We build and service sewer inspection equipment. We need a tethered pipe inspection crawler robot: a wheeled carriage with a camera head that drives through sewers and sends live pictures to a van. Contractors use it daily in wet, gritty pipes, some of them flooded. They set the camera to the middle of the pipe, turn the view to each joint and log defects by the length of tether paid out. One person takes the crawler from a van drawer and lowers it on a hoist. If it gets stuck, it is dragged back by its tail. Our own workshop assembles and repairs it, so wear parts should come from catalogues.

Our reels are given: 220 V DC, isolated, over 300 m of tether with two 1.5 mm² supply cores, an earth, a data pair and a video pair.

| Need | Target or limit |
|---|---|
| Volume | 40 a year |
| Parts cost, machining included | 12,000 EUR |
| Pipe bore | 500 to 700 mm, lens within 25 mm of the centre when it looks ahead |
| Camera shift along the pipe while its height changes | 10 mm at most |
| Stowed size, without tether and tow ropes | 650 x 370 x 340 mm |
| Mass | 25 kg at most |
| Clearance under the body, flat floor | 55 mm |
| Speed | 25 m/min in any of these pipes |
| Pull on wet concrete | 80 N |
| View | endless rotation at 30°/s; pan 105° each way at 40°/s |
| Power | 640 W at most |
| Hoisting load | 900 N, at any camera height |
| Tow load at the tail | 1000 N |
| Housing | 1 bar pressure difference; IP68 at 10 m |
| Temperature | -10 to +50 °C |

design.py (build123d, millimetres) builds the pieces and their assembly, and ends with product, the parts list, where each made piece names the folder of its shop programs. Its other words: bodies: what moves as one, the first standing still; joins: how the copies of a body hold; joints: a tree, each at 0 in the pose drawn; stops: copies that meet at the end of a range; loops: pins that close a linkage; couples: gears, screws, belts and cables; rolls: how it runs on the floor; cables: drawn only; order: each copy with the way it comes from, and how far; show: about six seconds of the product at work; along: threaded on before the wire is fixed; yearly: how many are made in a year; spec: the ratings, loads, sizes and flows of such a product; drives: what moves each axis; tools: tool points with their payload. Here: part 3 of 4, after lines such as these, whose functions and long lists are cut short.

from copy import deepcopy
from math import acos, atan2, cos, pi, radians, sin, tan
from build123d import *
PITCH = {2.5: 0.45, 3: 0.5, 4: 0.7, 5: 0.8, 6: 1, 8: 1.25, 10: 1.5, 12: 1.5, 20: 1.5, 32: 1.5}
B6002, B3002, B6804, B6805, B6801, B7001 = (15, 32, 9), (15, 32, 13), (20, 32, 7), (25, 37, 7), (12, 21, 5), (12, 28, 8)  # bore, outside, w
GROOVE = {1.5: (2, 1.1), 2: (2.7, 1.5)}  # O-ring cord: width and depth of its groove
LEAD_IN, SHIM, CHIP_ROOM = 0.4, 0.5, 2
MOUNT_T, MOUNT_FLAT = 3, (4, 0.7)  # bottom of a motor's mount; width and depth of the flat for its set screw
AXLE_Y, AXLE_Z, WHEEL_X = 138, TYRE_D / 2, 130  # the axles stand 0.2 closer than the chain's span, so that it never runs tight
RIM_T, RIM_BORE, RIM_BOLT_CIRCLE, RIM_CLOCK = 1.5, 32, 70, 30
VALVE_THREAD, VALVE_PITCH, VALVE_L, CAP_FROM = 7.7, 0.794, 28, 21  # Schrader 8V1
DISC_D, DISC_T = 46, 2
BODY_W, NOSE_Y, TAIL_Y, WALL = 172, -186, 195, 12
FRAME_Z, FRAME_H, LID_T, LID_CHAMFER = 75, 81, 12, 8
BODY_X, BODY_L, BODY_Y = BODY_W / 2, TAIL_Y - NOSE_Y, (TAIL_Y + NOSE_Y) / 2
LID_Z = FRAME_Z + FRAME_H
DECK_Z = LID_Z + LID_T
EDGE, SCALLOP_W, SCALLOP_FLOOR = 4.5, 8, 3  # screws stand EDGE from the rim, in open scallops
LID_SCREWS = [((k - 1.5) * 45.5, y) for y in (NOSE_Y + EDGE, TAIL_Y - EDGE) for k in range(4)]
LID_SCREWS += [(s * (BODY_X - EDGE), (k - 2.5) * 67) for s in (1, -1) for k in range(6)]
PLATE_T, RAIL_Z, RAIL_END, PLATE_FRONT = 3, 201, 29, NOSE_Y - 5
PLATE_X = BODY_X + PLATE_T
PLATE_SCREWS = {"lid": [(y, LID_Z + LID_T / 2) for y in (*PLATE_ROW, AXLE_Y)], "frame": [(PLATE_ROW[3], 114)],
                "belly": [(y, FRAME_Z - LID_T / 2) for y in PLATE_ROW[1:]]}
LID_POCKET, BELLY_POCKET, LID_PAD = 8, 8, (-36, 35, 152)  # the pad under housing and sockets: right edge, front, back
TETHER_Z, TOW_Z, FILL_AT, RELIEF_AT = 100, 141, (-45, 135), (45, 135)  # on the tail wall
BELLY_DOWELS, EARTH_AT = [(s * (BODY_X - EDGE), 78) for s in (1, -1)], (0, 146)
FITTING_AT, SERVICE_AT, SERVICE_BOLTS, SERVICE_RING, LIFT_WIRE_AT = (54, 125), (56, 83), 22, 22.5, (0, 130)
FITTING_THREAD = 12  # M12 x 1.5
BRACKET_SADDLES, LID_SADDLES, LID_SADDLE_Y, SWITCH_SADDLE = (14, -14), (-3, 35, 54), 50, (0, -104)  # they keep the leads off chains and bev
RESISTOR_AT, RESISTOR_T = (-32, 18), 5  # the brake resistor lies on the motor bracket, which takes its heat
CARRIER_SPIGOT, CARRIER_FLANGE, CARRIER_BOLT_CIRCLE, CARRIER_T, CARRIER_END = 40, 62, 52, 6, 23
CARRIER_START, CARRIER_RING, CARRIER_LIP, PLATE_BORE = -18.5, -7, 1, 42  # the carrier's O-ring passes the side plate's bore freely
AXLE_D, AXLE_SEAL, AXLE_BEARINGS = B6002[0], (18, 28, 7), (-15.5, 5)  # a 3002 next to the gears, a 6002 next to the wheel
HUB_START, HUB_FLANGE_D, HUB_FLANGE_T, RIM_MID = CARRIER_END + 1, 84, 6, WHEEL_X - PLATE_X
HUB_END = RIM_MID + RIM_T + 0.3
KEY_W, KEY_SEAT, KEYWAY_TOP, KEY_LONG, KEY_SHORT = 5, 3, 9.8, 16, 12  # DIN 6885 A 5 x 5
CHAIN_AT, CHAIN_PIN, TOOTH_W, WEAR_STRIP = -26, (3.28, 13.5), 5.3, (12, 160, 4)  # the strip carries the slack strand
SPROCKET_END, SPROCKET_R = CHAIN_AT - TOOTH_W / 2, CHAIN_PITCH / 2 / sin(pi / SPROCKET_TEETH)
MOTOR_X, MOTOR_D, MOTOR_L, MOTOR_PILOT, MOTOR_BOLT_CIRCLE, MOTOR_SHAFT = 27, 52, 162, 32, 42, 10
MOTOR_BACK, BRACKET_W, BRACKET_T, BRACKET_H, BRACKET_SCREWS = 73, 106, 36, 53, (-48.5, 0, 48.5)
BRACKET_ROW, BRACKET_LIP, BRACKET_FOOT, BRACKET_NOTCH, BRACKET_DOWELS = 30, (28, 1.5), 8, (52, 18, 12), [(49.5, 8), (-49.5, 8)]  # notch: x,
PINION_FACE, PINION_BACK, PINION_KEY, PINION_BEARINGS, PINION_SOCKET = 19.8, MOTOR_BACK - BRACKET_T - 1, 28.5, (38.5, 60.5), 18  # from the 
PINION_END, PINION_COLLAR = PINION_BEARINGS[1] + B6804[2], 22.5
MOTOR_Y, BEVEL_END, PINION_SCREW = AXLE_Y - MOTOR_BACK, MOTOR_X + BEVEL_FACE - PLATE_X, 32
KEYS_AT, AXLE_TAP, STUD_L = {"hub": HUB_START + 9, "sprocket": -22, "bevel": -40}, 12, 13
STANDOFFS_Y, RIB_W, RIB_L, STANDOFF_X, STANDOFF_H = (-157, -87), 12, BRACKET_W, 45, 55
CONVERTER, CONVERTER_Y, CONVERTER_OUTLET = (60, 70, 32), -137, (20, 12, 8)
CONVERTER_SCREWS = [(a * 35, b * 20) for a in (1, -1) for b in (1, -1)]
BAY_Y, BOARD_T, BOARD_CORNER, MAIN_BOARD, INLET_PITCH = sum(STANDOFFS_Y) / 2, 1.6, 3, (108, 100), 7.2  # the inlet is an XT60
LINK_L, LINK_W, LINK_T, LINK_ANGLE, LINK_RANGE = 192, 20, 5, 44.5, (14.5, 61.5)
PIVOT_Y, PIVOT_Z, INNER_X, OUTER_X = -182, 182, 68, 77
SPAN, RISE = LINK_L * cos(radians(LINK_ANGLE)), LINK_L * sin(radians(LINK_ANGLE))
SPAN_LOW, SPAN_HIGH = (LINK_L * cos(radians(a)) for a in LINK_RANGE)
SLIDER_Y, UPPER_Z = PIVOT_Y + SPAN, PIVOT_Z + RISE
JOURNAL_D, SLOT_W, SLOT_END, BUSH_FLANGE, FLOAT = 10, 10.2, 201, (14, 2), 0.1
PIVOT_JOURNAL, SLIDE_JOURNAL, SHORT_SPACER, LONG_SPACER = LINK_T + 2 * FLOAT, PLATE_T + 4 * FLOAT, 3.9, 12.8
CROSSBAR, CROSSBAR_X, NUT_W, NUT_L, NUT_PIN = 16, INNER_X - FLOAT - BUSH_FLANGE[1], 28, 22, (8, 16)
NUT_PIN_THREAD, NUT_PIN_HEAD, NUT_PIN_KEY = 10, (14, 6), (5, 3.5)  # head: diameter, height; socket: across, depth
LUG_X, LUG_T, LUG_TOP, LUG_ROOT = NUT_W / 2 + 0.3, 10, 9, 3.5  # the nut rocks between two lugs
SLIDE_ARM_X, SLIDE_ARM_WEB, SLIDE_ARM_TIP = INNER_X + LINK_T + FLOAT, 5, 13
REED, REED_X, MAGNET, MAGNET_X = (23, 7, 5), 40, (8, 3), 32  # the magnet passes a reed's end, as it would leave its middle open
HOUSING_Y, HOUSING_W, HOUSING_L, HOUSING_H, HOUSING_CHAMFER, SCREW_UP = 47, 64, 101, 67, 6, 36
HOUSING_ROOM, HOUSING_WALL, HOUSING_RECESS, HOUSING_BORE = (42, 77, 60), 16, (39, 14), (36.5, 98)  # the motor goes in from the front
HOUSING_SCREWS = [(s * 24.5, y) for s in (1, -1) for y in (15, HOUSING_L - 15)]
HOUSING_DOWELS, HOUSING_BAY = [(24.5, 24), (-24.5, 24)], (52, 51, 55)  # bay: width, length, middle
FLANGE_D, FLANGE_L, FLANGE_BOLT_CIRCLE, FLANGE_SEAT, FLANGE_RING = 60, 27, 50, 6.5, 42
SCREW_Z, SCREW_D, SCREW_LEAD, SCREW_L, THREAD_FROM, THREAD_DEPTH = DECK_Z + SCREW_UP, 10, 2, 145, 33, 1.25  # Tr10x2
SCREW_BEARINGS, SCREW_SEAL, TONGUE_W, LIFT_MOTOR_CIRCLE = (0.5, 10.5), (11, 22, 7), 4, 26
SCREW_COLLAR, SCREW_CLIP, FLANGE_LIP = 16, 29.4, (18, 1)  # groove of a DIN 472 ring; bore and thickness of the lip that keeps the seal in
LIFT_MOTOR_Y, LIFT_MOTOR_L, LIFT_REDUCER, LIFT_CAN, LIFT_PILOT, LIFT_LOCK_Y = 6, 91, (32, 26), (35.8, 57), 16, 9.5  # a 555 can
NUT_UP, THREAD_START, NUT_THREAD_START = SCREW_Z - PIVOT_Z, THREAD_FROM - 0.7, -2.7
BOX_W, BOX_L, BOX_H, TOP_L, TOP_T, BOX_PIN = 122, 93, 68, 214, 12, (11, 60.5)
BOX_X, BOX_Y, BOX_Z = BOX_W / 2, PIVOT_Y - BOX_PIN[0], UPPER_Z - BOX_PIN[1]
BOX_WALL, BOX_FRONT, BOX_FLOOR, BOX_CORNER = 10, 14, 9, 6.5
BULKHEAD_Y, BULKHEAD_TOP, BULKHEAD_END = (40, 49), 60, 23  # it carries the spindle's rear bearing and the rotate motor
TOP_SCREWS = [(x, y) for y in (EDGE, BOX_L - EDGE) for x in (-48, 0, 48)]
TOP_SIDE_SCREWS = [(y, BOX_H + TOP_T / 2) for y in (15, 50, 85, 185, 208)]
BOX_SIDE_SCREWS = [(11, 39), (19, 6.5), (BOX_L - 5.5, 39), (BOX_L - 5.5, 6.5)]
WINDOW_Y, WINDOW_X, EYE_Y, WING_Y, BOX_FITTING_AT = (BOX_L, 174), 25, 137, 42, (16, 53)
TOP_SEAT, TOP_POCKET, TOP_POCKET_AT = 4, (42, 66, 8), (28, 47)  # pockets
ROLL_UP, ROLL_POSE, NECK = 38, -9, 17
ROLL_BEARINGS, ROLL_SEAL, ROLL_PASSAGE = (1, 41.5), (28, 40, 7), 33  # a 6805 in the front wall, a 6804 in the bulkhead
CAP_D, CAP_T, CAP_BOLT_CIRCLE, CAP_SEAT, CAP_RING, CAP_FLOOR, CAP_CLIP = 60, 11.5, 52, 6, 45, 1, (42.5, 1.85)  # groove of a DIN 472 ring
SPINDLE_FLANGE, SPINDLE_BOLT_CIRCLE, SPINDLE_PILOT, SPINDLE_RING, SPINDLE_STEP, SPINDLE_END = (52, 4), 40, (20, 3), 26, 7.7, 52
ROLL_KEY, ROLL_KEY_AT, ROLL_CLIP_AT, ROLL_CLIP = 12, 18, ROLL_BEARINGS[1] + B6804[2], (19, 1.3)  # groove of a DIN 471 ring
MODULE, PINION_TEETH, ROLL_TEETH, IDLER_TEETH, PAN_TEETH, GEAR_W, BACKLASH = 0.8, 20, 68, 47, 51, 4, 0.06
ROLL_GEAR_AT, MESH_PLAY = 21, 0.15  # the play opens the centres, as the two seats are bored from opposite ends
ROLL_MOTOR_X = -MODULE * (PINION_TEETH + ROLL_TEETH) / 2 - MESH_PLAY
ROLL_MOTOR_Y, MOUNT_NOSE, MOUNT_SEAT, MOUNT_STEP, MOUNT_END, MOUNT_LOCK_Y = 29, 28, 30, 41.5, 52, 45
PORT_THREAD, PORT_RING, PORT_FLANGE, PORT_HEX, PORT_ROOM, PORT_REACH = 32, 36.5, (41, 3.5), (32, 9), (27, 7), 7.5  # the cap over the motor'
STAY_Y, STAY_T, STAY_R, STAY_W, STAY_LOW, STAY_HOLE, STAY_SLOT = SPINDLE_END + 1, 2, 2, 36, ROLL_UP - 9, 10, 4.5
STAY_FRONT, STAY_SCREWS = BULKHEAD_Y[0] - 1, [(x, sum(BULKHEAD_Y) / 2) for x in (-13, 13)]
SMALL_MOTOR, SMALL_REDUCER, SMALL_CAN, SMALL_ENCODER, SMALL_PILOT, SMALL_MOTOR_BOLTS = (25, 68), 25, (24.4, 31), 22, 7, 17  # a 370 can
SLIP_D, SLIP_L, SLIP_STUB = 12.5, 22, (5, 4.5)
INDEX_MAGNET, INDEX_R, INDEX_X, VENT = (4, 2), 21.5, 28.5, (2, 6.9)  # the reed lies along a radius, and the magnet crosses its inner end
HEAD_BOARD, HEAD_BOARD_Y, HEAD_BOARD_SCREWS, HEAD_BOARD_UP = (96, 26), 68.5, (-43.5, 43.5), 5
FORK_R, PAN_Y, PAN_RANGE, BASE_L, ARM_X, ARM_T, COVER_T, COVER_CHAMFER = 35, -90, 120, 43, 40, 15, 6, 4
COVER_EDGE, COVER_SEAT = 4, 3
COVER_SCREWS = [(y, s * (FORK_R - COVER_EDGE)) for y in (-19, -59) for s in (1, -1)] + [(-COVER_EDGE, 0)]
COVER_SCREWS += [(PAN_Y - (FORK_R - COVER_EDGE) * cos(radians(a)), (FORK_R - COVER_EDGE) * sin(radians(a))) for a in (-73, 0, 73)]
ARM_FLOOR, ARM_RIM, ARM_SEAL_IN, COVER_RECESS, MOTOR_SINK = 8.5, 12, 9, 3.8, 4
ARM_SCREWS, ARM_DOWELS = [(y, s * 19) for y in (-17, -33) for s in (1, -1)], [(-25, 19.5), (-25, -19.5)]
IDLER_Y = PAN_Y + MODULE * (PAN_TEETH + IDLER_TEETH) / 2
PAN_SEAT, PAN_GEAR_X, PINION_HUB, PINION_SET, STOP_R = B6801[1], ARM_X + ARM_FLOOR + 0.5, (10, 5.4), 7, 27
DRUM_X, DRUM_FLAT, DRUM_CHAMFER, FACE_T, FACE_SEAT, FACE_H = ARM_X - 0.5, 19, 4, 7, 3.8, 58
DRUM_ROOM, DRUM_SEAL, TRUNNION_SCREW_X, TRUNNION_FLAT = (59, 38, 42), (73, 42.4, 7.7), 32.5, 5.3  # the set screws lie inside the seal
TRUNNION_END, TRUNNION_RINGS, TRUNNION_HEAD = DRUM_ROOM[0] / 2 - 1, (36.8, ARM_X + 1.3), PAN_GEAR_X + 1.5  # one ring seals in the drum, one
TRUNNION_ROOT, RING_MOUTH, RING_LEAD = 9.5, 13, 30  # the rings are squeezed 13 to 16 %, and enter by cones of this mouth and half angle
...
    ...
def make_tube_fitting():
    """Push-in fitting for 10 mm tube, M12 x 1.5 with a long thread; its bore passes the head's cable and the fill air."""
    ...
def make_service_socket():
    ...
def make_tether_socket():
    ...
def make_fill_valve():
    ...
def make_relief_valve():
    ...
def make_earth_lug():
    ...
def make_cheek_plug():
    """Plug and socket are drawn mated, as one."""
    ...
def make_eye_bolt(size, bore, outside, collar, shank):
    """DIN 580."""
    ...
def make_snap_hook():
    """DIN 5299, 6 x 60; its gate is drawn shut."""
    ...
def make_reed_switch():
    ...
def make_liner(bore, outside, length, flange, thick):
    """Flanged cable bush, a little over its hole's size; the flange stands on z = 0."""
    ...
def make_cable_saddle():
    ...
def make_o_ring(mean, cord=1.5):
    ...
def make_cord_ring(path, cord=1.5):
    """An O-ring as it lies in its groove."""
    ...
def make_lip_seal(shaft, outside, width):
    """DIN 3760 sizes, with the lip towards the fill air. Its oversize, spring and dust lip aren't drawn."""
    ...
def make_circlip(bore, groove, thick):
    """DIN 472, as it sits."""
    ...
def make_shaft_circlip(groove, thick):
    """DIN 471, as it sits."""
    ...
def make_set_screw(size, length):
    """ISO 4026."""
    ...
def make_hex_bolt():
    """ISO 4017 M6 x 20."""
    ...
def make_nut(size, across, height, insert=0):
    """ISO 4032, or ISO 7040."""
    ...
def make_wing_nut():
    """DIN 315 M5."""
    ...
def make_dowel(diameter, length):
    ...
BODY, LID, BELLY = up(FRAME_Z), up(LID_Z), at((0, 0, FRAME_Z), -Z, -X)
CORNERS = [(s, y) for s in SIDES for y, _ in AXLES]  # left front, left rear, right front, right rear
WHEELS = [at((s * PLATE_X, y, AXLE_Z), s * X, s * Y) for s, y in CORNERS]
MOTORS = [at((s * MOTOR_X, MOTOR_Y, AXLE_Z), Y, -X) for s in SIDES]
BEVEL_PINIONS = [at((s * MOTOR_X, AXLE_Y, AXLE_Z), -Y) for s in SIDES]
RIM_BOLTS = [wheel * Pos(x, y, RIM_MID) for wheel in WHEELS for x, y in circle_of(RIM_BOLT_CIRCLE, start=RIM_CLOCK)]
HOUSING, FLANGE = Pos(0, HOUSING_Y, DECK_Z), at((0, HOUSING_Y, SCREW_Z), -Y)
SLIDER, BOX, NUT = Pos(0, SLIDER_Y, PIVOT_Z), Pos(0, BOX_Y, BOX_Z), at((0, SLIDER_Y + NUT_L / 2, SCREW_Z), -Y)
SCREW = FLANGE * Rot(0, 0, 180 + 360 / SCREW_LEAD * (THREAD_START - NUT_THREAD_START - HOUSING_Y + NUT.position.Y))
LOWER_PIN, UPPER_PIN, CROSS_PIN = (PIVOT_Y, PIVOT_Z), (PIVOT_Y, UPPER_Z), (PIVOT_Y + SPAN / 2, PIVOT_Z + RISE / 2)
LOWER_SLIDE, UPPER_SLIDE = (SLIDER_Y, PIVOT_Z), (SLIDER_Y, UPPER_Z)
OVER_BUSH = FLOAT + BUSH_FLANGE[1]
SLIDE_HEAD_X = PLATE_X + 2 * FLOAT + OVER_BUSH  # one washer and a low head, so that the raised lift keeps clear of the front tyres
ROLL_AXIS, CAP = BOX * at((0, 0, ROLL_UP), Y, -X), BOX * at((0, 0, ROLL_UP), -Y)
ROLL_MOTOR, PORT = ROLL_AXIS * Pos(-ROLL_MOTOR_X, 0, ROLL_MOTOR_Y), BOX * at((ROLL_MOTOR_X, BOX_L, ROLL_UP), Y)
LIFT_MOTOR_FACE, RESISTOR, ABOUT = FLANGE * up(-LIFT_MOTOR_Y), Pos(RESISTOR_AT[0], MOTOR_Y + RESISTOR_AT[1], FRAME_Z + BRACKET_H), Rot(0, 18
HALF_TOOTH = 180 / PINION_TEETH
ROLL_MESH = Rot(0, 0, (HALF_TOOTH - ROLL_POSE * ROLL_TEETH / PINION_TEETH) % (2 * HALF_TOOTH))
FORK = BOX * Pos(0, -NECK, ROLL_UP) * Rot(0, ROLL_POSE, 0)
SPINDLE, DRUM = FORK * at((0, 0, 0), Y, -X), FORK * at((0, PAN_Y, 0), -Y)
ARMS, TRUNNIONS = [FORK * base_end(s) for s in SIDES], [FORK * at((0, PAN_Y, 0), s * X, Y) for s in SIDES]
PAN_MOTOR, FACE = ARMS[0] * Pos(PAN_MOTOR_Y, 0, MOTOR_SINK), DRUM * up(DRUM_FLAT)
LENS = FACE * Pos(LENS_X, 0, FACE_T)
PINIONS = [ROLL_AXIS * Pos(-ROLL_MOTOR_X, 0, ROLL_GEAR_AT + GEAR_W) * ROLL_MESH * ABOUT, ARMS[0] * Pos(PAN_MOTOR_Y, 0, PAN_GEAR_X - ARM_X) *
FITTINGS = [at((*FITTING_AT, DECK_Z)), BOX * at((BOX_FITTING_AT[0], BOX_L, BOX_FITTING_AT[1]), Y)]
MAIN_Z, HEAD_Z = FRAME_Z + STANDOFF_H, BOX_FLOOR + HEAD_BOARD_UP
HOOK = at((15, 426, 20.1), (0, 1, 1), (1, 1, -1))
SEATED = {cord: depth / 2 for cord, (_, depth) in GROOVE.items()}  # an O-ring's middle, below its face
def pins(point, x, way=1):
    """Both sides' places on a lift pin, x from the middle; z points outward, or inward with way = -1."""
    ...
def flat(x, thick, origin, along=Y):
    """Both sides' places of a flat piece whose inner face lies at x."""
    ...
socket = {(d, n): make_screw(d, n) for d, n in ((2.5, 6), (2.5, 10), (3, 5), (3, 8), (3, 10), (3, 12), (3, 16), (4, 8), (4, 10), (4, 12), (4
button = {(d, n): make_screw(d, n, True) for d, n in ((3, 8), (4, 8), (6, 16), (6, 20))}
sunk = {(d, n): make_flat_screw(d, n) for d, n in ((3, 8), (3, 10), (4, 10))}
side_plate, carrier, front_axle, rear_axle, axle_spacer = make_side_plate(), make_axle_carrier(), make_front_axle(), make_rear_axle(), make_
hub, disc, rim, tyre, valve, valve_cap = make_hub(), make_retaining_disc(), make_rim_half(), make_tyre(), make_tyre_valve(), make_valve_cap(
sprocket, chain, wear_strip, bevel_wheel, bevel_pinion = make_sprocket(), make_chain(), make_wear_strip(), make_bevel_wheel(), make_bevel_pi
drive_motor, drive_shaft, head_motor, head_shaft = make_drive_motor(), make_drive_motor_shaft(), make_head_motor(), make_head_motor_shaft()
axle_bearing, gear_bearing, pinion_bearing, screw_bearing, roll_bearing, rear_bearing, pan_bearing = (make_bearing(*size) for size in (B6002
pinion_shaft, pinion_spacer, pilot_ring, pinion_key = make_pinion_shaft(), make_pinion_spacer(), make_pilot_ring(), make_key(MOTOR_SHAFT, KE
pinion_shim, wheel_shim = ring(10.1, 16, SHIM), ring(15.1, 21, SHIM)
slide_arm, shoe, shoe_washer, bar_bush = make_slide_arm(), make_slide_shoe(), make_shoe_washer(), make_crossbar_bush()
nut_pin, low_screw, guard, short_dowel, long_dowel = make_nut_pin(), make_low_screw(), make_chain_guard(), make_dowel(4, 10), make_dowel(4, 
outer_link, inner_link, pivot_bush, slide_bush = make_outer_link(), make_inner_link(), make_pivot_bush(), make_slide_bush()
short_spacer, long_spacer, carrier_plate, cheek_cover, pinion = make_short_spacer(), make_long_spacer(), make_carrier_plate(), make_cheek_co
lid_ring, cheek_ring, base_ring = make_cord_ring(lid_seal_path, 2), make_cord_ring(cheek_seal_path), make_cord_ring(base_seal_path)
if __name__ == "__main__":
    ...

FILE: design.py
    carrier_ring, trunnion_ring, flange_ring = make_o_ring(CARRIER_SPIGOT - GROOVE[2][1], 2), make_o_ring((TRUNNION_ROOT + B6801[0]) / 2), make_o_ring(FLANGE_RING)
    axle_seal, axle_clip, long_key, short_key = make_lip_seal(*AXLE_SEAL), make_circlip(B6002[1], 33.7, 1.2), make_key(AXLE_D, KEY_LONG, KEY_W, KEY_SEAT), make_key(AXLE_D, KEY_SHORT, KEY_W, KEY_SEAT)
    nut_m6, lock_m6, lock_m8, washer, end_washer, hex_bolt = make_nut(6, 10, 5.2), make_nut(6, 10, 5.2, 1.8), make_nut(8, 13, 6.8, 2), ring(6.4, 12, 1.6), ring(6.4, 18, 1.6), make_hex_bolt()
    tall_post, short_post, fitting, reed, lamp, lamp_lens = make_standoff(STANDOFF_H), make_standoff(HEAD_BOARD_UP), make_tube_fitting(), make_reed_switch(), make_lamp(), make_lamp_lens()
    dowel, grub_m3, grub_m4, long_grub = make_dowel(3, 10), make_set_screw(3, 3), make_set_screw(4, 4), make_set_screw(3, 6)
    axle_ends = [wheel * over(BEVEL_END if y > 0 else SPROCKET_END) for wheel, (_, y) in zip(WHEELS, CORNERS)]
    lamp_ring, saddle, slope = make_o_ring(LAMP_RING), make_cable_saddle(), Vector(0, SPAN, RISE)
    assembly = Compound(children=[
        BODY * make_body_frame(),  # Body frame-1
        LID * make_lid(),  # Lid-1
        BELLY * make_belly_plate(),  # Belly plate-1
        *[BELLY * Pos(x, y, -5.5) * short_dowel for x, y in BELLY_DOWELS],  # Belly dowel
        *[up(z) * lid_ring for z in (LID_Z - SEATED[2], FRAME_Z + SEATED[2])],  # Body O-ring
        *[cover * Pos(x, y, SCALLOP_FLOOR) * socket[4, 10] for cover in (LID, BELLY) for x, y in LID_SCREWS],  # Lid screw
        *[place * side_plate for place in flat(BODY_X, PLATE_T, (0, 0))],  # Side plate
        *[place * button[4, 8] for row in PLATE_SCREWS.values() for place in side_holes(row, PLATE_X)],  # Side plate screw
        at((0, TAIL_Y, TETHER_Z), Y) * make_tether_socket(),  # Tether socket-1
        at((FILL_AT[0], TAIL_Y, FILL_AT[1]), Y) * make_fill_valve(),  # Fill valve-1
        at((RELIEF_AT[0], TAIL_Y, RELIEF_AT[1]), Y) * make_relief_valve(),  # Relief valve-1
        Pos(*EARTH_AT, FRAME_Z) * make_earth_lug(),  # Earth lug-1
        Pos(*EARTH_AT, FRAME_Z + 1) * socket[4, 8],  # Earth screw-1
        at((0, TAIL_Y, TOW_Z), Y) * ring(8.7, 14, 1),  # Tow eye seal-1
        at((0, TAIL_Y + 1, TOW_Z), Y) * make_eye_bolt(8, 20, 36, 20, 13),  # Tow eye-1
        HOOK * make_snap_hook(),  # Snap hook-1

        *[wheel * carrier for wheel in WHEELS],  # Axle carrier
        *[wheel * up(CARRIER_RING) * carrier_ring for wheel in WHEELS],  # Carrier O-ring
        *[wheel * Pos(x, y, CARRIER_T) * socket[4, 16] for wheel in WHEELS for x, y in circle_of(CARRIER_BOLT_CIRCLE)],  # Carrier screw
        *[wheel * up(CARRIER_END - CARRIER_LIP - AXLE_SEAL[2]) * axle_seal for wheel in WHEELS],  # Axle seal
        *[wheel * up(AXLE_BEARINGS[1]) * axle_bearing[0] for wheel in WHEELS],  # Axle bearing inner
        *[wheel * up(AXLE_BEARINGS[0]) * gear_bearing[0] for wheel in WHEELS],  # Inboard bearing inner
        *[wheel * up(AXLE_BEARINGS[1]) * axle_bearing[1] for wheel in WHEELS],  # Axle bearing outer
        *[wheel * up(AXLE_BEARINGS[0]) * gear_bearing[1] for wheel in WHEELS],  # Inboard bearing outer
        *[wheel * up(AXLE_BEARINGS[0] - 0.05) * axle_clip for wheel in WHEELS],  # Axle circlip
        *[wheel * up(AXLE_BEARINGS[0] + B3002[2]) * axle_spacer for wheel in WHEELS],  # Axle spacer
        *[wheel * front_axle for wheel in WHEELS[::2]],  # Front axle
        *[wheel * rear_axle for wheel in WHEELS[1::2]],  # Rear axle
        *[wheel * up(KEYS_AT["hub"]) * long_key for wheel in WHEELS],  # Long key
        *[wheel * up(KEYS_AT["bevel"]) * long_key for wheel in WHEELS[1::2]],  # Long key
        *[wheel * up(KEYS_AT["sprocket"]) * short_key for wheel in WHEELS],  # Short key
        *[wheel * sprocket for wheel in WHEELS],  # Sprocket
        *[at((s * (PLATE_X + CHAIN_AT), 0, AXLE_Z), X) * chain for s in SIDES],  # Chain
        *[Pos(s * (PLATE_X + CHAIN_AT), 0, FRAME_Z - BELLY_POCKET) * wear_strip for s in SIDES],  # Wear strip
        *[Rot(0, 0, turn) * guard for turn in (0, 180)],  # Chain guard
        *[wheel * up(SPROCKET_END - SHIM) * wheel_shim for wheel in WHEELS[1::2]],  # Bevel shim
        *[wheel * up(MOTOR_X - PLATE_X) * bevel_wheel for wheel in WHEELS[1::2]],  # Bevel wheel
        *[end * end_washer for end in axle_ends],  # Axle washer
        *[end * up(1.6) * socket[6, 12] for end in axle_ends],  # Axle screw with thread lock
        *[wheel * hub for wheel in WHEELS],  # Hub
        *[wheel * up(RIM_MID) * side * rim for wheel in WHEELS for side in (Rot(0, 0, 2 * RIM_CLOCK) * over(0), up(0))],  # Rim half
        *[wheel * up(RIM_MID) * tyre for wheel in WHEELS],  # Tyre
        *[wheel * up(RIM_MID) * VALVE * valve for wheel in WHEELS],  # Tyre valve
        *[wheel * up(RIM_MID) * VALVE * valve_cap for wheel in WHEELS],  # Valve cap
        *[place * over(-RIM_T - HUB_FLANGE_T) * hex_bolt for place in RIM_BOLTS],  # Rim bolt
        *[place * up(RIM_T) * washer for place in RIM_BOLTS],  # Rim washer
        *[place * up(RIM_T + 1.6) * lock_m6 for place in RIM_BOLTS],  # Rim nut
        *[wheel * up(HUB_END) * disc for wheel in WHEELS],  # Retaining disc
        *[wheel * up(HUB_END + DISC_T) * lock_m8 for wheel in WHEELS],  # Wheel nut

        Pos(0, MOTOR_Y, FRAME_Z) * make_motor_bracket(),  # Motor bracket-1
        *[Pos(x, MOTOR_Y + BRACKET_ROW, FRAME_Z + BRACKET_H) * socket[5, 60] for x in BRACKET_SCREWS],  # Bracket screw
        *[Pos(x, MOTOR_Y + y, FRAME_Z - 6) * long_dowel for x, y in BRACKET_DOWELS],  # Bracket dowel
        *[place * drive_motor for place in MOTORS],  # Drive motor
        *[place * drive_shaft for place in MOTORS],  # Drive motor shaft
        *[place * Pos(x, y, BRACKET_T) * socket[5, 45] for place in MOTORS for x, y in circle_of(MOTOR_BOLT_CIRCLE)],  # Drive motor screw
        *[place * pinion_shaft for place in BEVEL_PINIONS],  # Pinion shaft
        *[place * up(z) * pinion_bearing[0] for place in BEVEL_PINIONS for z in PINION_BEARINGS],  # Pinion bearing inner
        *[place * up(z) * pinion_bearing[1] for place in BEVEL_PINIONS for z in PINION_BEARINGS],  # Pinion bearing outer
        *[place * up(PINION_BEARINGS[0] + B6804[2]) * pinion_spacer for place in BEVEL_PINIONS],  # Pinion spacer
        *[place * up(PINION_END) * pilot_ring for place in BEVEL_PINIONS],  # Pilot ring
        *[place * up(PINION_BACK) * pinion_shim for place in BEVEL_PINIONS],  # Pinion shim
        *[place * up(PINION_KEY) * pinion_key for place in BEVEL_PINIONS],  # Pinion key
        *[place * bevel_pinion for place in BEVEL_PINIONS],  # Bevel pinion
        *[place * at((0, 10.2, PINION_SCREW), Y) * grub_m4 for place in BEVEL_PINIONS],  # Bevel set screw with thread lock
        RESISTOR * make_brake_resistor(),  # Brake resistor-1
        RESISTOR * up(RESISTOR_T) * socket[3, 10],  # Resistor screw-1
        Pos(0, CONVERTER_Y, FRAME_Z) * make_converter(),  # Converter-1
        *[Pos(x, CONVERTER_Y + y, FRAME_Z + 3) * socket[4, 10] for x, y in CONVERTER_SCREWS],  # Converter screw
        *[Pos(x, BAY_Y + y, FRAME_Z) * tall_post for x, y in MAIN_BOARD_HOLES],  # Tall standoff
        Pos(0, BAY_Y, MAIN_Z) * make_main_board(),  # Main board-1
        *[Pos(x, BAY_Y + y, MAIN_Z + BOARD_T) * socket[3, 5] for x, y in MAIN_BOARD_HOLES],  # Board screw

        *[place * fitting for place in FITTINGS],  # Tube fitting
        Pos(*SERVICE_AT, DECK_Z) * make_service_socket(),  # Service socket-1
        Pos(*SERVICE_AT, DECK_Z + SEATED[1.5]) * make_o_ring(SERVICE_RING),  # Socket O-ring-1
        *[Pos(x, y, DECK_Z + 3) * button[3, 8] for x, y in SERVICE_SCREWS],  # Socket screw
        *[at((REED_X, PIVOT_Y + span, LID_Z + LID_POCKET), -Z) * reed for span in (SPAN_HIGH, SPAN_LOW)],  # Limit switch
        Pos(*LIFT_WIRE_AT, DECK_Z) * make_liner(12, 14, LID_T, 18, 1),  # Lid liner-1
        *[Pos(x, MOTOR_Y + BRACKET_ROW, FRAME_Z + BRACKET_H) * saddle for x in BRACKET_SADDLES],  # Cable saddle
        *[Pos(x, LID_SADDLE_Y) * over(LID_Z) * saddle for x in LID_SADDLES],  # Cable saddle
        Pos(*SWITCH_SADDLE) * over(LID_Z + LID_POCKET) * saddle,  # Cable saddle-6
        HOUSING * make_lift_housing(),  # Lift housing-1
        HOUSING * up(SEATED[1.5]) * make_cord_ring(housing_seal_path),  # Housing O-ring-1
        *[HOUSING * at((x, y, -LID_T), -Z) * socket[4, 20] for x, y in HOUSING_SCREWS],  # Housing screw
        *[HOUSING * Pos(x, y, -4.5) * short_dowel for x, y in HOUSING_DOWELS],  # Housing dowel
        LIFT_MOTOR_FACE * Rot(0, 0, 180) * make_lift_motor_mount(),  # Lift motor mount-1
        HOUSING * at((0, LIFT_LOCK_Y, SCREW_UP - HOUSING_RECESS[0] / 2 + MOUNT_FLAT[1] - 6), -Z) * long_grub,  # Mount set screw with thread lock-1
        LIFT_MOTOR_FACE * make_lift_motor(),  # Lift motor-1
        SCREW * up(-LIFT_MOTOR_Y) * make_lift_motor_shaft(),  # Lift motor shaft-1
        *[LIFT_MOTOR_FACE * Pos(x, y, MOUNT_T) * sunk[3, 8] for x, y in circle_of(LIFT_MOTOR_CIRCLE, start=0)],  # Lift motor screw
        FLANGE * make_lift_flange(),  # Lift flange-1
        FLANGE * up(SEATED[1.5]) * flange_ring,  # Flange O-ring-1
        *[FLANGE * Pos(x, y, FLANGE_SEAT) * socket[4, 12] for x, y in circle_of(FLANGE_BOLT_CIRCLE)],  # Flange screw
        *[FLANGE * up(z) * screw_bearing[0] for z in SCREW_BEARINGS],  # Screw bearing inner
        *[FLANGE * up(z) * screw_bearing[1] for z in SCREW_BEARINGS],  # Screw bearing outer
        FLANGE * up(SCREW_BEARINGS[0] - 0.05) * make_circlip(B7001[1], SCREW_CLIP, 1.2),  # Screw circlip-1
        FLANGE * up(FLANGE_L - FLANGE_LIP[1] - SCREW_SEAL[2]) * make_lip_seal(*SCREW_SEAL),  # Screw seal-1
        SCREW * make_lead_screw(),  # Lead screw-1
        NUT * make_lift_nut(),  # Lift nut-1
        SLIDER * make_crossbar(),  # Crossbar-1
        *[place * nut_pin for place in pins((SLIDER_Y, SCREW_Z), LUG_X + LUG_T)],  # Nut pin
        *[place * bar_bush for place in pins(LOWER_SLIDE, CROSSBAR_X, -1)],  # Crossbar bush
        *[place * slide_arm for place in pins(LOWER_SLIDE, SLIDE_ARM_X)],  # Slide arm
        *[place * shoe for place in pins(LOWER_SLIDE, SLIDE_ARM_X + LONG_SPACER)],  # Slide shoe
        *[place * shoe_washer for place in pins(LOWER_SLIDE, SLIDE_HEAD_X, -1)],  # Shoe washer
        SLIDER * Pos(MAGNET_X, 0, -CROSSBAR / 2) * ring(0, *MAGNET),  # Magnet-1
        *[place * outer_link for place in flat(OUTER_X, LINK_T, CROSS_PIN, slope)],  # Outer link
        *[place * inner_link for place in flat(INNER_X, LINK_T, CROSS_PIN, (0, SPAN, -RISE))],  # Inner link
        *[place * pivot_bush for place in pins(LOWER_PIN, OUTER_X - OVER_BUSH, -1) + pins(UPPER_PIN, INNER_X + LINK_T + OVER_BUSH)],  # Pivot bush
        *[place * pivot_bush for place in pins(CROSS_PIN, OUTER_X + LINK_T + OVER_BUSH)],  # Pivot bush
        *[place * slide_bush for place in pins(UPPER_SLIDE, BOX_X - FLOAT - OVER_BUSH, -1)],  # Slide bush
        *[place * short_spacer for place in pins(LOWER_PIN, BODY_X, -1) + pins(UPPER_PIN, BOX_X + PLATE_T) + pins(CROSS_PIN, INNER_X + LINK_T)],  # Short spacer
        *[place * long_spacer for place in pins(UPPER_SLIDE, OUTER_X, -1)],  # Long spacer
        *[place * button[6, 20] for place in pins(LOWER_PIN, PLATE_X)],  # Lower pivot screw with thread lock
        *[place * nut_m6 for place in pins(LOWER_PIN, OUTER_X - OVER_BUSH, -1)],  # Lower pivot nut
        *[place * washer for place in pins(UPPER_PIN, INNER_X + LINK_T + OVER_BUSH) + pins(UPPER_SLIDE, OUTER_X + LINK_T)],  # Pivot washer
        *[place * socket[6, 25] for place in pins(UPPER_PIN, INNER_X + LINK_T + OVER_BUSH + 1.6)],  # Upper pivot screw with thread lock
        *[place * button[6, 16] for place in pins(CROSS_PIN, OUTER_X + LINK_T + OVER_BUSH)],  # Crossing screw with thread lock
        *[place * low_screw for place in pins(LOWER_SLIDE, SLIDE_HEAD_X)],  # Crossbar screw with thread lock
        *[place * socket[6, 35] for place in pins(UPPER_SLIDE, OUTER_X + LINK_T + 1.6)],  # Upper slide screw
        *[place * lock_m6 for place in pins(UPPER_SLIDE, BOX_X - FLOAT - OVER_BUSH, -1)],  # Upper slide nut

        BOX * make_head_box(),  # Head box-1
        BOX * up(BOX_H - SEATED[1.5]) * make_cord_ring(box_seal_path),  # Box O-ring-1
        BOX * up(BOX_H) * make_top_plate(),  # Top plate-1
        *[BOX * Pos(x, y, BOX_H + TOP_SEAT) * socket[4, 10] for x, y in TOP_SCREWS],  # Top plate screw
        *[BOX * place * carrier_plate for place in flat(BOX_X, PLATE_T, (0, 0))],  # Carrier plate
        *[BOX * place * button[4, 8] for place in side_holes(TOP_SIDE_SCREWS + BOX_SIDE_SCREWS, BOX_X + PLATE_T)],  # Carrier plate screw with thread lock
        BOX * Pos(0, EYE_Y, BOX_H + TOP_T) * Rot(0, 0, -10) * make_eye_bolt(10, 25, 45, 25, 17),  # Lifting eye-1
        BOX * Pos(0, WING_Y, BOX_H + TOP_T + 12.5) * ring(0, 5, 20, -20),  # Accessory stud-1
        BOX * Pos(0, WING_Y, BOX_H + TOP_T) * Rot(0, 0, 50) * make_wing_nut(),  # Wing nut-1
        CAP * make_seal_cap(),  # Seal cap-1
        CAP * up(SEATED[1.5]) * make_o_ring(CAP_RING),  # Cap O-ring-1
        CAP * up(CAP_FLOOR) * make_lip_seal(*ROLL_SEAL),  # Spindle seal-1
        CAP * up(CAP_FLOOR + ROLL_SEAL[2] + CAP_CLIP[1] - 0.05) * make_circlip(ROLL_SEAL[1], CAP_CLIP[0], 1.75),  # Seal circlip-1
        *[CAP * Pos(x, y, CAP_SEAT) * socket[3, 12] for x, y in circle_of(CAP_BOLT_CIRCLE)],  # Cap screw
        ROLL_AXIS * up(ROLL_BEARINGS[0]) * roll_bearing[0],  # Spindle bearing inner-1
        ROLL_AXIS * up(ROLL_BEARINGS[0]) * roll_bearing[1],  # Spindle bearing outer-1
        ROLL_AXIS * up(ROLL_BEARINGS[1]) * rear_bearing[0],  # Rear spindle bearing inner-1
        ROLL_AXIS * up(ROLL_BEARINGS[1]) * rear_bearing[1],  # Rear spindle bearing outer-1
        ROLL_MOTOR * ABOUT * make_motor_mount(),  # Motor mount-1
        BOX * Pos(ROLL_MOTOR_X, MOUNT_LOCK_Y, ROLL_UP + MOUNT_SEAT / 2 - MOUNT_FLAT[1] + 6) * long_grub,  # Mount set screw with thread lock-2
        PORT * make_port_cap(),  # Port cap-1
        PORT * up(SEATED[1.5]) * make_o_ring(PORT_RING),  # Port O-ring-1
        BOX * make_slip_ring_stay(),  # Slip ring stay-1
        *[BOX * Pos(x, y, BULKHEAD_TOP + STAY_T) * socket[3, 8] for x, y in STAY_SCREWS],  # Stay screw
        *[place * head_motor for place in (ROLL_MOTOR * ABOUT, PAN_MOTOR)],  # Head motor
        *[place * head_shaft for place in (ROLL_MOTOR * ROLL_MESH * ABOUT, PAN_MOTOR * Rot(0, 0, HALF_TOOTH))],  # Head motor shaft
        *[ROLL_MOTOR * ABOUT * Pos(x, y, MOUNT_T) * sunk[3, 8] for x, y in SMALL_MOTOR_SCREWS],  # Rotate motor screw
        *[place * pinion for place in PINIONS],  # Pinion
        *[place * at((0, 4.5, PINION_SET), Y) * grub_m3 for place in PINIONS],  # Pinion set screw with thread lock
        ROLL_AXIS * up(SPINDLE_END) * make_slip_ring_stator(),  # Slip ring stator-1
        ROLL_AXIS * up(SPINDLE_END) * make_slip_ring_rotor(),  # Slip ring rotor-1
        ROLL_AXIS * up(STAY_Y + STAY_T) * make_liner(SLIP_STUB[0] - 0.3, STAY_HOLE + 0.2, STAY_T, 14, 1.5),  # Slip ring bush-1
        BOX * at((INDEX_X, BOX_FRONT, ROLL_UP), Y) * reed,  # Index switch-1
        *[BOX * Pos(x, HEAD_BOARD_Y, BOX_FLOOR) * short_post for x in HEAD_BOARD_SCREWS],  # Short standoff
        BOX * Pos(0, HEAD_BOARD_Y, HEAD_Z) * make_head_board(),  # Head board-1
        *[BOX * Pos(x, HEAD_BOARD_Y, HEAD_Z + BOARD_T) * socket[3, 5] for x in HEAD_BOARD_SCREWS],  # Board screw

        SPINDLE * make_spindle(),  # Spindle-1
        SPINDLE * up(SEATED[1.5]) * make_o_ring(SPINDLE_RING),  # Spindle O-ring-1

        SPINDLE * over(-SPINDLE_PILOT[1]) * make_liner(12, 14, 27, 18, 0.4),  # Spindle liner-1
        *[SPINDLE * Pos(x, y, SPINDLE_FLANGE[1]) * sunk[4, 10] for x, y in circle_of(SPINDLE_BOLT_CIRCLE)],  # Spindle screw
        SPINDLE * up(NECK) * make_rotate_gear(),  # Rotate gear-1
        SPINDLE * up(NECK + ROLL_GEAR_AT + GEAR_W) * make_spindle_spacer(),  # Spindle spacer-1
        SPINDLE * up(NECK + ROLL_KEY_AT) * make_key(B6804[0], ROLL_KEY),  # Spindle key-1
        SPINDLE * up(NECK + ROLL_CLIP_AT + 0.05) * make_shaft_circlip(ROLL_CLIP[0], 1.2),  # Spindle circlip-1
        SPINDLE * Pos(-INDEX_R, 0, NECK + ROLL_GEAR_AT) * ring(0, *INDEX_MAGNET),  # Index magnet-1
        FORK * make_fork_base(),  # Fork base-1
        *[place * up(-SEATED[1.5]) * base_ring for place in ARMS],  # Base O-ring
        *[place * Pos(x, y, -5.5) * dowel for place in ARMS for x, y in ARM_DOWELS],  # Arm dowel
        ARMS[0] * make_gear_arm(),  # Gear arm-1
        ARMS[1] * make_cable_arm(),  # Cable arm-1
        ARMS[1] * Pos(CHEEK_PLUG_Y, 0, ARM_FLOOR) * make_cheek_plug(),  # Cheek plug-1
        *[place * Pos(x, y, ARM_FLOOR) * socket[3, 16] for place in ARMS for x, y in ARM_SCREWS],  # Arm screw
        *[PAN_MOTOR * Pos(0, s * SMALL_MOTOR_BOLTS / 2, ARM_FLOOR - MOTOR_SINK) * sunk[3, 10] for s in SIDES],  # Pan motor screw
        *[place * Pos(PAN_Y, 0, ARM_FLOOR - B6801[2]) * pan_bearing[0] for place in ARMS],  # Pan bearing inner
        *[place * Pos(PAN_Y, 0, ARM_FLOOR - B6801[2]) * pan_bearing[1] for place in ARMS],  # Pan bearing outer
        ARMS[0] * Pos(IDLER_Y, 0, ARM_FLOOR - 5.5) * long_dowel,  # Idler pin-1
        ARMS[0] * Pos(IDLER_Y, 0, PAN_GEAR_X - ARM_X) * make_idler(),  # Idler-1
        *[place * up(ARM_T - SEATED[1.5]) * cheek_ring for place in ARMS],  # Cheek O-ring
        *[place * up(ARM_T) * cheek_cover for place in ARMS],  # Cheek cover
        *[place * Pos(x, y, ARM_T + COVER_SEAT) * socket[3, 10] for place in ARMS for x, y in COVER_SCREWS],  # Cover screw

        DRUM * make_drum(),  # Drum-1
        TRUNNIONS[0] * make_pan_gear(),  # Pan gear-1
        TRUNNIONS[1] * make_cable_trunnion(),  # Cable trunnion-1
        TRUNNIONS[1] * up(TRUNNION_HEAD) * make_liner(5.5, 6.5, TRUNNION_HEAD - TRUNNION_END, 11, 0.4),  # Trunnion liner-1
        *[place * up(z) * trunnion_ring for place in TRUNNIONS for z in TRUNNION_RINGS],  # Trunnion O-ring
        *[DRUM * Pos(s * TRUNNION_SCREW_X, 0, TRUNNION_FLAT + 6) * long_grub for s in SIDES],  # Trunnion set screw with thread lock
        DRUM * at((5.5 - DRUM_X, 0, -STOP_R), -X) * make_dowel(3, 8),  # Stop pin-1
        FACE * up(-SEATED[1.5]) * make_cord_ring(drum_seal_path),  # Drum O-ring-1
        FACE * make_face_plate(),  # Face plate-1
        *[FACE * Pos(x, y, FACE_SEAT) * socket[3, 10] for x, y in FACE_SCREWS],  # Face screw
        LENS * up(-SEATED[1.5]) * make_o_ring(GLASS_RING),  # Window O-ring-1
        LENS * ring(0, *GLASS),  # Window-1
        LENS * make_bezel(),  # Bezel-1
        *[LENS * Pos(x, y, BEZEL_SEAT) * socket[2.5, 10] for x, y in circle_of(BEZEL_BOLT_CIRCLE)],  # Bezel screw
        FACE * Pos(LENS_X, 0) * make_camera(),  # Camera-1
        *[FACE * at((LENS_X, s * CAMERA_EARS, -2), -Z) * socket[2.5, 6] for s in SIDES],  # Camera screw
        *[FACE * Pos(x, y, FACE_T + SEATED[1.5]) * lamp_ring for x, y in LAMPS],  # Lamp O-ring
        *[FACE * Pos(x, y, FACE_T) * lamp for x, y in LAMPS],  # Lamp
        *[FACE * Pos(x, y, FACE_T) * lamp_lens for x, y in LAMPS],  # Lamp lens
    ])


# ---------------------------------------------------------------- Product
def copies(name, *numbers):
    return [f"{name}-{k}" for k in numbers]


def run(name, count, block=0):
    """The copies of one block, where a name's copies come in blocks of count."""
    return copies(name, *range(block * count + 1, (block + 1) * count + 1))


def point(place, *local):
    return list((place * Pos(*local)).position)


def way(place, *local):
    return list(Plane(place).from_local_coords(local or (0, 0, 1)) - place.position)


def put(names, side=None, travel=40, **more):
    step = {"put": [names] if isinstance(names, str) else names, **more}
    return step if side is None else {**step, "from": list(side), "travel": travel}


def group(name, *steps):
    return {"group": name, "steps": list(steps)}


def bearing(name, k):
    return [f"{name} inner-{k}", f"{name} outer-{k}"]


def thread(male, size, start, end, pitch=None):
    return {"male": male, "d": size, "pitch": pitch or PITCH[size], "from": list(start), "to": list(end)}


def tapped(size, points, depth, top=0):
    return [thread(False, size, (x, y, top), (x, y, top - depth)) for x, y in points]


def made(material, finish, *names):
    return {name: {"folder": name.lower().replace(" ", "_"), "material": material, "finish": finish} for name in names}


def unit(name, material, finish, grams=None, **more):
    return {"bought": name, "material": material, "finish": finish, **({"grams": grams} if grams else {}), **more}


STEEL, RUBBER = ("stainless steel 304", "stainless steel"), ("rubber NBR", "black rubber")
DRIVE_MOTOR = "planetary gear motor 52 mm, 24 V 90 W 7500 rpm, 75:1, with Hall encoder and EMI capacitors"
LIFT_MOTOR = "planetary gear motor 36 mm, 24 V 24 W 5700 rpm, 19:1, with Hall encoder and EMI capacitors"
HEAD_MOTOR = "gear motor 25 mm, 24 V 3 W 4500 rpm, 227:1, with Hall encoder and EMI capacitors"
SLIP_RING, LAMP = "capsule slip ring 12.5 mm, 12 ways 2 A", "sealed LED lamp 23 mm, 24 V 3 W, M8 stem"
FASTENERS = {
    "ISO4762 M2.5x6": ["Camera screw"], "ISO4762 M2.5x10": ["Bezel screw"], "ISO4762 M3x5": ["Board screw"], "ISO4762 M3x8": ["Stay screw"],
    "ISO4762 M3x10": ["Cover screw", "Face screw", "Resistor screw"], "ISO4762 M3x12": ["Cap screw"], "ISO4762 M3x16": ["Arm screw"],
    "ISO4762 M4x10": ["Lid screw", "Converter screw", "Top plate screw"], "ISO4762 M4x12": ["Flange screw"], "ISO4762 M4x16": ["Carrier screw"],
    "ISO4762 M4x20": ["Housing screw"], "ISO4762 M5x45": ["Drive motor screw"], "ISO4762 M5x60": ["Bracket screw"], "ISO4762 M6x12": ["Axle screw with thread lock"], "ISO4762 M4x8": ["Earth screw"],
    "ISO4762 M6x35": ["Upper slide screw"], "ISO4762 M6x25": ["Upper pivot screw with thread lock"], "ISO7380 M3x8": ["Socket screw"],
    "ISO7380 M4x8": ["Side plate screw", "Carrier plate screw with thread lock"], "ISO10642 M4x10": ["Spindle screw"],
    "ISO7380 M6x16": ["Crossing screw with thread lock"], "ISO7380 M6x20": ["Lower pivot screw with thread lock"], "ISO10642 M3x10": ["Pan motor screw"], "ISO10642 M3x8": ["Lift motor screw", "Rotate motor screw"],
    "ISO4017 M6x20": ["Rim bolt"], "ISO4026 M3x3": ["Pinion set screw with thread lock"], "ISO4026 M3x6": ["Trunnion set screw with thread lock", "Mount set screw with thread lock"],
    "ISO4026 M4x4": ["Bevel set screw with thread lock"],
    "ROD M5x20": ["Accessory stud"], "ISO4032 M6": ["Lower pivot nut"], "ISO7040 M6": ["Rim nut", "Upper slide nut"], "ISO7040 M8": ["Wheel nut"],
    "DIN315 M5": ["Wing nut"], "ISO7089 M6": ["Rim washer", "Pivot washer"], "ISO2338 3x8": ["Stop pin"], "ISO2338 3x10": ["Arm dowel"],
    "ISO2338 4x10": ["Belly dowel", "Housing dowel"], "ISO2338 4x14": ["Idler pin", "Bracket dowel"]}
O_RINGS = {"Body O-ring": "318 x 2", "Carrier O-ring": "36 x 2", "Housing O-ring": "90 x 1.5", "Flange O-ring": "40 x 1.5", "Box O-ring": "110 x 1.5", "Cap O-ring": "44 x 1.5", "Port O-ring": "35 x 1.5",
           "Spindle O-ring": "24.5 x 1.5", "Base O-ring": "52 x 1.5", "Cheek O-ring": "90 x 1.5", "Trunnion O-ring": "9.5 x 1.5", "Drum O-ring": "67 x 1.5", "Window O-ring": "20 x 1.5",
           "Socket O-ring": "21 x 1.5", "Lamp O-ring": "13.5 x 1.5"}
PIECES = {
    **made("aluminium 6061-T6", "aluminium", "Body frame", "Lid", "Belly plate", "Axle carrier", "Hub", "Motor bracket", "Lift housing", "Lift flange", "Crossbar", "Short spacer",
           "Long spacer", "Slide arm", "Pinion spacer", "Pilot ring", "Head box", "Top plate", "Seal cap", "Spindle spacer", "Fork base", "Gear arm", "Cable arm", "Cheek cover", "Drum", "Face plate", "Bezel",
           "Motor mount", "Lift motor mount", "Port cap"),
    **made("stainless steel 1.4462", "stainless steel", "Side plate", "Carrier plate", "Outer link"),
    **made(*STEEL, "Inner link", "Retaining disc"),
    **made("stainless steel 303", "stainless steel", "Axle spacer", "Pan gear", "Cable trunnion", "Pinion"),
    **made("stainless steel 420", "stainless steel", "Lead screw", "Front axle", "Rear axle", "Pinion shaft", "Spindle", "Nut pin"),
    **made("nickel silver", "nickel", "Pivot bush", "Slide bush", "Crossbar bush", "Slide shoe", "Shoe washer"),
    **made("brass C360", "brass", "Rotate gear", "Idler"),
    **made("aluminium 5052-H32", "aluminium", "Slip ring stay", "Chain guard"),
    **made("aluminium 5052-H32", "#e2561b paint", "Rim half"),
    **made("FR4", "green", "Main board", "Head board"),
    **{name: unit(size, *STEEL) for size, names in FASTENERS.items() for name in names},
    **{name: unit(f"O-ring NBR {size}", *RUBBER) for name, size in O_RINGS.items()},
    **{f"{name} bearing {part}": {"bought": f"BEARING {size}"} for name, size in (("Axle", 6002), ("Pinion", 6804), ("Spindle", 6805), ("Rear spindle", 6804), ("Pan", 6801)) for part in ("inner", "outer")},
    **{f"{name} bearing {part}": unit(kind, "bearing steel 100Cr6", "steel") for part in ("inner", "outer")
       for name, kind in (("Inboard", "double-row ball bearing 3002, 15 x 32 x 13"), ("Screw", "angular contact ball bearing 7001 A, 12 x 28 x 8"))},
    **{name: unit("radial shaft seal {} x {} x {}, pressure type for 2 bar, with dust lip".format(*size), *RUBBER) for name, size in (("Axle seal", AXLE_SEAL), ("Screw seal", SCREW_SEAL), ("Spindle seal", ROLL_SEAL))},
    "Axle circlip": unit("circlip DIN 472 32 x 1.2", "stainless spring steel 301", "stainless steel", flexible=True),
    "Screw circlip": unit("circlip DIN 472 28 x 1.2", "stainless spring steel 301", "stainless steel", flexible=True),
    "Seal circlip": unit("circlip DIN 472 40 x 1.75", "stainless spring steel 301", "stainless steel", flexible=True),
    "Spindle circlip": unit("circlip DIN 471 20 x 1.2", "stainless spring steel 301", "stainless steel", flexible=True),
    "Crossbar screw with thread lock": unit("low head socket cap screw DIN 7984 M6 x 25", *STEEL, threads=[thread(True, 6, (0, 0, 0), (0, 0, -25))]),
    "Pinion key": unit("parallel key DIN 6885 A 3 x 3 x 12", "steel C45", "steel"), "Spindle key": unit("parallel key DIN 6885 A 3 x 3 x 12", "steel C45", "steel"),
    # The shims are picked from 0.1 to 1 thick, for 0.1 to 0.2 of backlash
    "Pinion shim": unit("shim washer DIN 988 10 x 16 x 0.5", "spring steel", "steel"), "Bevel shim": unit("shim washer DIN 988 15 x 21 x 0.5", "spring steel", "steel"),
    "Long key": unit("parallel key DIN 6885 A 5 x 5 x 16", *STEEL), "Short key": unit("parallel key DIN 6885 A 5 x 5 x 12", *STEEL),
    "Axle washer": unit("large washer ISO 7093 M6", *STEEL), "Slip ring bush": unit("slit rubber grommet for a 10 mm hole, bore 4.7", *RUBBER),
    "Magnet": {"bought": "MAGNET 8x3"}, "Index magnet": {"bought": "MAGNET 4x2"},
    "Sprocket": unit("sprocket 06B-1, 16 teeth, bore 15 with keyway", "steel C45", "blackened steel"),
    "Chain": unit("roller chain 06B-1, 74 links, riveted endless", "steel C45", "blackened steel", 290),
    "Wear strip": unit("chain wear strip 12 x 4, 160 long", "PA6", "white plastic"), "Cable saddle": unit("wire saddle 14 x 18, self-adhesive", "PA6", "white plastic"),
    "Bevel wheel": unit("hardened bevel gear module 1.5, 36 teeth, bore 15 with keyway", "case-hardening steel 16MnCr5", "steel"),
    "Bevel pinion": unit("hardened bevel pinion module 1.5, 18 teeth, bore 10 with keyway", "case-hardening steel 16MnCr5", "steel",
                         threads=[thread(False, 4, (0, 10, PINION_SCREW), (0, 6.4, PINION_SCREW))]),
    "Lift nut": unit("trunnion nut block Tr10x2, 28 x 22", "phosphor bronze", "bronze"),
    "Tyre": unit("pneumatic tyre 200 x 68, 4 inch bead, with inner tube", "rubber NR", "black rubber", 520),
    "Tyre valve": unit("tyre valve stem 8V1", "brass C360", "brass", threads=[thread(True, VALVE_THREAD, (0, 0, CAP_FROM - 1), (0, 0, VALVE_L), VALVE_PITCH)]),
    "Valve cap": unit("tyre valve cap 8V1", "PP", "black plastic", threads=[thread(False, VALVE_THREAD, (0, 0, CAP_FROM), (0, 0, VALVE_L), VALVE_PITCH)]),
    "Drive motor": unit(DRIVE_MOTOR, "steel C45", "black paint", 1300, threads=tapped(5, circle_of(MOTOR_BOLT_CIRCLE), 10)),
    "Drive motor shaft": unit(DRIVE_MOTOR, "steel C45", "steel"),
    "Lift motor": unit(LIFT_MOTOR, "steel C45", "steel", 360, threads=tapped(3, circle_of(LIFT_MOTOR_CIRCLE, start=0), 7)),
    "Lift motor shaft": unit(LIFT_MOTOR, "steel C45", "steel"),
    "Head motor": unit(HEAD_MOTOR, "steel C45", "steel", 105, threads=tapped(3, SMALL_MOTOR_SCREWS, 6)),
    "Head motor shaft": unit(HEAD_MOTOR, "steel C45", "steel"),
    "Slip ring stator": unit(SLIP_RING, "PC", "black plastic", 1), "Slip ring rotor": unit(SLIP_RING, "PC", "black plastic", 7),
    "Converter": unit("potted isolating DC/DC converter with input fuse and filter, 160-300 V in, 24 V 30 A 720 W out", "aluminium A380", "aluminium", 380),
    "Brake resistor": unit("thick-film power resistor 2.2 ohm, TO-247, insulated base", "PBT-GF30", "black plastic", 4),  # bears 100 W on a heat sink
    "Earth lug": unit("serrated ring terminal M4, 1.5 mm2", "copper", "tin"), "Cheek plug": unit("in-line plug and socket, keyed, 8 poles 2 A", "PA6", "white plastic", 2),
    "Camera": unit("HD zoom camera module, 24 V 2 W, RS-485 control, balanced video out", "PC", "black plastic", 45),
    **{f"{name} liner": unit(f"flanged PTFE cable bush {size}", "PTFE", "white plastic") for name, size in (("Lid", "14 x 12"), ("Spindle", "14 x 12"), ("Trunnion", "6.5 x 5.5"))},
    "Window": unit("sapphire window 26 x 3", "glass", "clear"),
    "Lamp": unit(LAMP, "aluminium 6061-T6", "black paint", 14, threads=[thread(True, 8, (0, 0, 0), (0, 0, -FACE_T))]),
    "Lamp lens": unit(LAMP, "PC", "#e6e0c8 plastic", 1),
    **{name: unit("reed switch, normally open, 10 to 15 AT, 0.5 A", "ABS", "black plastic", 3) for name in ("Limit switch", "Index switch")},
    "Tall standoff": unit("hexagon standoff M3 x 55, male-female", "brass C360", "brass", threads=[thread(True, 3, (0, 0, 0), (0, 0, -5)), *tapped(3, [(0, 0)], 7, STANDOFF_H)]),
    "Short standoff": unit("hexagon standoff M3 x 5, male-female", "brass C360", "brass", threads=[thread(True, 3, (0, 0, 0), (0, 0, -5)), *tapped(3, [(0, 0)], 4, HEAD_BOARD_UP)]),
    "Tube fitting": unit("push-in fitting for 10 mm tube, M12 x 1.5, with sealing ring", "stainless steel 316", "chrome", threads=[thread(True, FITTING_THREAD, (0, 0, 0), (0, 0, -LID_T))]),
    "Service socket": unit("flange socket IP68, 4 poles 5 A, with dust cap", "PA6", "black plastic", 22),
    "Tether socket": unit("bulkhead connector IP68, 7 poles and earth, 250 V 7 A, M20 x 1.5, with sealing ring", "stainless steel 316", "stainless steel", 70, threads=[thread(True, 20, (0, 0, 0), (0, 0, -WALL - 2))]),
    "Fill valve": unit("Schrader fill valve M8, with sealing ring and cap", "stainless steel 316", "stainless steel", threads=[thread(True, 8, (0, 0, 0), (0, 0, -9))]),
    "Relief valve": unit("pressure relief valve M8, opens at 1.3 bar, with sealing ring", "stainless steel 316", "stainless steel", threads=[thread(True, 8, (0, 0, 0), (0, 0, -9))]),
    "Tow eye seal": unit("bonded seal M8, 8.7 x 14 x 1, stainless with an NBR lip", *STEEL),  # its lip isn't drawn
    "Tow eye": unit("eye bolt DIN 580 M8, with thread lock", *STEEL, threads=[thread(True, 8, (0, 0, 0), (0, 0, -13))]),
    "Lifting eye": unit("eye bolt DIN 580 M10, with thread lock", *STEEL, threads=[thread(True, 10, (0, 0, 0), (0, 0, -17))]),
    "Snap hook": unit("snap hook DIN 5299 6 x 60", *STEEL)}
PIECES["Top plate"]["threads"] = tapped(5, [(0, WING_Y)], 7.5, TOP_T)
PIECES["Nut pin"]["threads"] = [thread(True, NUT_PIN_THREAD, (0, 0, -2.5), (0, 0, -LUG_T))]
PIECES["Crossbar"]["threads"] = [thread(False, NUT_PIN_THREAD, (s * (LUG_X + LUG_T), 0, NUT_UP), (s * LUG_X, 0, NUT_UP)) for s in SIDES]
PIECES["Port cap"]["threads"] = [thread(True, PORT_THREAD, (0, 0, -2.3), (0, 0, -PORT_REACH))]
PIECES["Head box"]["threads"] = [thread(False, PORT_THREAD, (ROLL_MOTOR_X, BOX_L, ROLL_UP), (ROLL_MOTOR_X, BOX_L - BOX_WALL, ROLL_UP))]
PIECES["Front axle"]["threads"] = PIECES["Rear axle"]["threads"] = [thread(True, 8, (0, 0, HUB_END + 1.5), (0, 0, HUB_END + 12.5))]

WHEEL_NAMES, SIDE_NAMES = ("left front wheel", "left rear wheel", "right front wheel", "right rear wheel"), ("left", "right")
AXLE_COPIES = ("Front axle-1", "Rear axle-1", "Front axle-2", "Rear axle-2")
BODIES = {"frame": ["Body frame-1"]}
for k, name in enumerate(WHEEL_NAMES):
    BODIES[name] = [AXLE_COPIES[k], *run("Rim half", 2, k), *run("Rim bolt", 4, k), *run("Rim washer", 4, k), *run("Rim nut", 4, k),
                    *[f"{piece}-{k + 1}" for piece in ("Axle bearing inner", "Inboard bearing inner", "Axle spacer", "Long key", "Short key", "Sprocket", "Axle washer", "Axle screw with thread lock",
                                                       "Hub", "Tyre", "Tyre valve", "Valve cap", "Retaining disc", "Wheel nut")]]
for k, side in enumerate(SIDE_NAMES, 1):
    BODIES[f"{side} rear wheel"] += [f"Bevel wheel-{k}", f"Bevel shim-{k}", f"Long key-{k + 4}"]
    BODIES[f"{side} motor"] = [*[f"{piece}-{k}" for piece in ("Pinion shaft", "Drive motor shaft", "Pinion key", "Pinion shim", "Bevel pinion", "Bevel set screw with thread lock")],
                               *run("Pinion bearing inner", 2, k - 1)]
    BODIES[f"{side} outer link"] = [f"Outer link-{k}", f"Long spacer-{k}", f"Slide bush-{k}", f"Pivot washer-{k + 2}", f"Upper slide screw-{k}", f"Upper slide nut-{k}"]
    BODIES[f"{side} inner link"] = [f"Inner link-{k}", f"Short spacer-{k + 4}", f"Pivot bush-{k + 4}", f"Crossing screw with thread lock-{k}"]
BODIES.update({
    "lead screw": ["Lead screw-1", "Lift motor shaft-1", *run("Screw bearing inner", 2)],
    "slider": ["Crossbar-1", "Lift nut-1", "Magnet-1", *run("Nut pin", 2), *run("Crossbar bush", 2), *run("Slide arm", 2), *run("Slide shoe", 2), *run("Shoe washer", 2),
               *run("Crossbar screw with thread lock", 2)],
    "carrier": ["Head box-1", "Box O-ring-1", "Top plate-1", *run("Top plate screw", 6), *run("Carrier plate", 2), *run("Carrier plate screw with thread lock", 18), "Lifting eye-1", "Accessory stud-1",
                "Wing nut-1", "Seal cap-1", "Cap O-ring-1", "Spindle seal-1", "Seal circlip-1", *run("Cap screw", 4), "Spindle bearing outer-1", "Rear spindle bearing outer-1", "Motor mount-1",
                "Mount set screw with thread lock-2", "Port cap-1", "Port O-ring-1", "Slip ring stay-1", *run("Stay screw", 2), "Head motor-1", *run("Rotate motor screw", 2), "Slip ring stator-1", "Slip ring bush-1",
                "Index switch-1", *run("Short standoff", 2), "Head board-1",
                *run("Board screw", 2, 2), "Tube fitting-2", *run("Pivot bush", 2, 1), *run("Short spacer", 2, 1), *run("Pivot washer", 2), *run("Upper pivot screw with thread lock", 2)],
    "rotate motor": ["Head motor shaft-1", "Pinion-1", "Pinion set screw with thread lock-1"],
    "fork": ["Fork base-1", "Spindle-1", "Spindle O-ring-1", "Spindle liner-1", *run("Spindle screw", 4), "Spindle bearing inner-1", "Rear spindle bearing inner-1", "Spindle spacer-1",
             "Rotate gear-1", "Index magnet-1", "Spindle key-1", "Spindle circlip-1",
             "Slip ring rotor-1", "Cheek plug-1", *run("Base O-ring", 2), *run("Arm dowel", 4), "Gear arm-1", "Cable arm-1", *run("Arm screw", 8), "Head motor-2", *run("Pan motor screw", 2), *run("Pan bearing outer", 2),
             "Idler pin-1", *run("Cheek O-ring", 2), *run("Cheek cover", 2), *run("Cover screw", 16)],
    "pan motor": ["Head motor shaft-2", "Pinion-2", "Pinion set screw with thread lock-2"],
    "idler": ["Idler-1"],
    "drum": ["Drum-1", "Pan gear-1", "Cable trunnion-1", "Trunnion liner-1", *run("Trunnion O-ring", 4), *run("Trunnion set screw with thread lock", 2), *run("Pan bearing inner", 2), "Stop pin-1", "Drum O-ring-1", "Face plate-1",
             *run("Face screw", 6), "Window O-ring-1", "Window-1", "Bezel-1", *run("Bezel screw", 4), "Camera-1", *run("Camera screw", 2), *run("Lamp O-ring", 2), *run("Lamp", 2), *run("Lamp lens", 2)]})

# "glue" is epoxy on magnets and reed switches; on wear strips, chain guards, saddles and the cheek's plug it is foam tape, and on the slip ring's rotor a bead of silicone
JOINS = [["Lift flange-1", "Screw seal-1", "press"], ["Seal cap-1", "Spindle seal-1", "press"], ["Crossbar-1", "Magnet-1", "glue"], ["Gear arm-1", "Idler pin-1", "press"],
         ["Drum-1", "Stop pin-1", "press"], ["Spindle-1", "Slip ring rotor-1", "glue"], ["Rotate gear-1", "Index magnet-1", "glue"], ["Head box-1", "Index switch-1", "glue"],
         *[["Body frame-1", c, "glue"] for c in run("Chain guard", 2)],
         *[["Belly plate-1", c, "glue"] for c in run("Wear strip", 2)], *[["Motor bracket-1" if k < 2 else "Lid-1", c, "glue"] for k, c in enumerate(run("Cable saddle", 6))],
         ["Cable arm-1", "Cheek plug-1", "glue"], ["Slip ring stay-1", "Slip ring bush-1", "press"], ["Slip ring bush-1", "Slip ring stator-1", "press"],
         *[[f"{seat}-1", c, "press"] for seat, pin in (("Body frame", "Belly dowel"), ("Belly plate", "Bracket dowel"), ("Lift housing", "Housing dowel")) for c in run(pin, 2)],
         *[[f"Pinion shaft-{k + 1}", c, "press"] for k in range(2) for c in run("Pinion bearing inner", 2, k)],
         ["Pan gear-1", "Pan bearing inner-1", "press"], ["Cable trunnion-1", "Pan bearing inner-2", "press"], ["Spindle-1", "Spindle liner-1", "press"], ["Cable trunnion-1", "Trunnion liner-1", "press"],
         ["Lid-1", "Lid liner-1", "press"], *[["Lid-1", c, "glue"] for c in run("Limit switch", 2)], *[["Fork base-1", c, "press"] for c in run("Arm dowel", 4)],
         *[["Lead screw-1", c, "press"] for c in run("Screw bearing inner", 2)]]
for k in range(4):
    JOINS += [[f"Axle carrier-{k + 1}", f"Axle seal-{k + 1}", "press"],
              [f"Rim half-{2 * k + 2}", f"Tyre valve-{k + 1}", "press"]]  # the stem is vulcanised to the inner tube, comes in with it and only passes through the rim

LIFT_RANGE, ACROSS, AHEAD = [SPAN_HIGH - SPAN, SPAN_LOW - SPAN], way(ARMS[0]), way(DRUM)
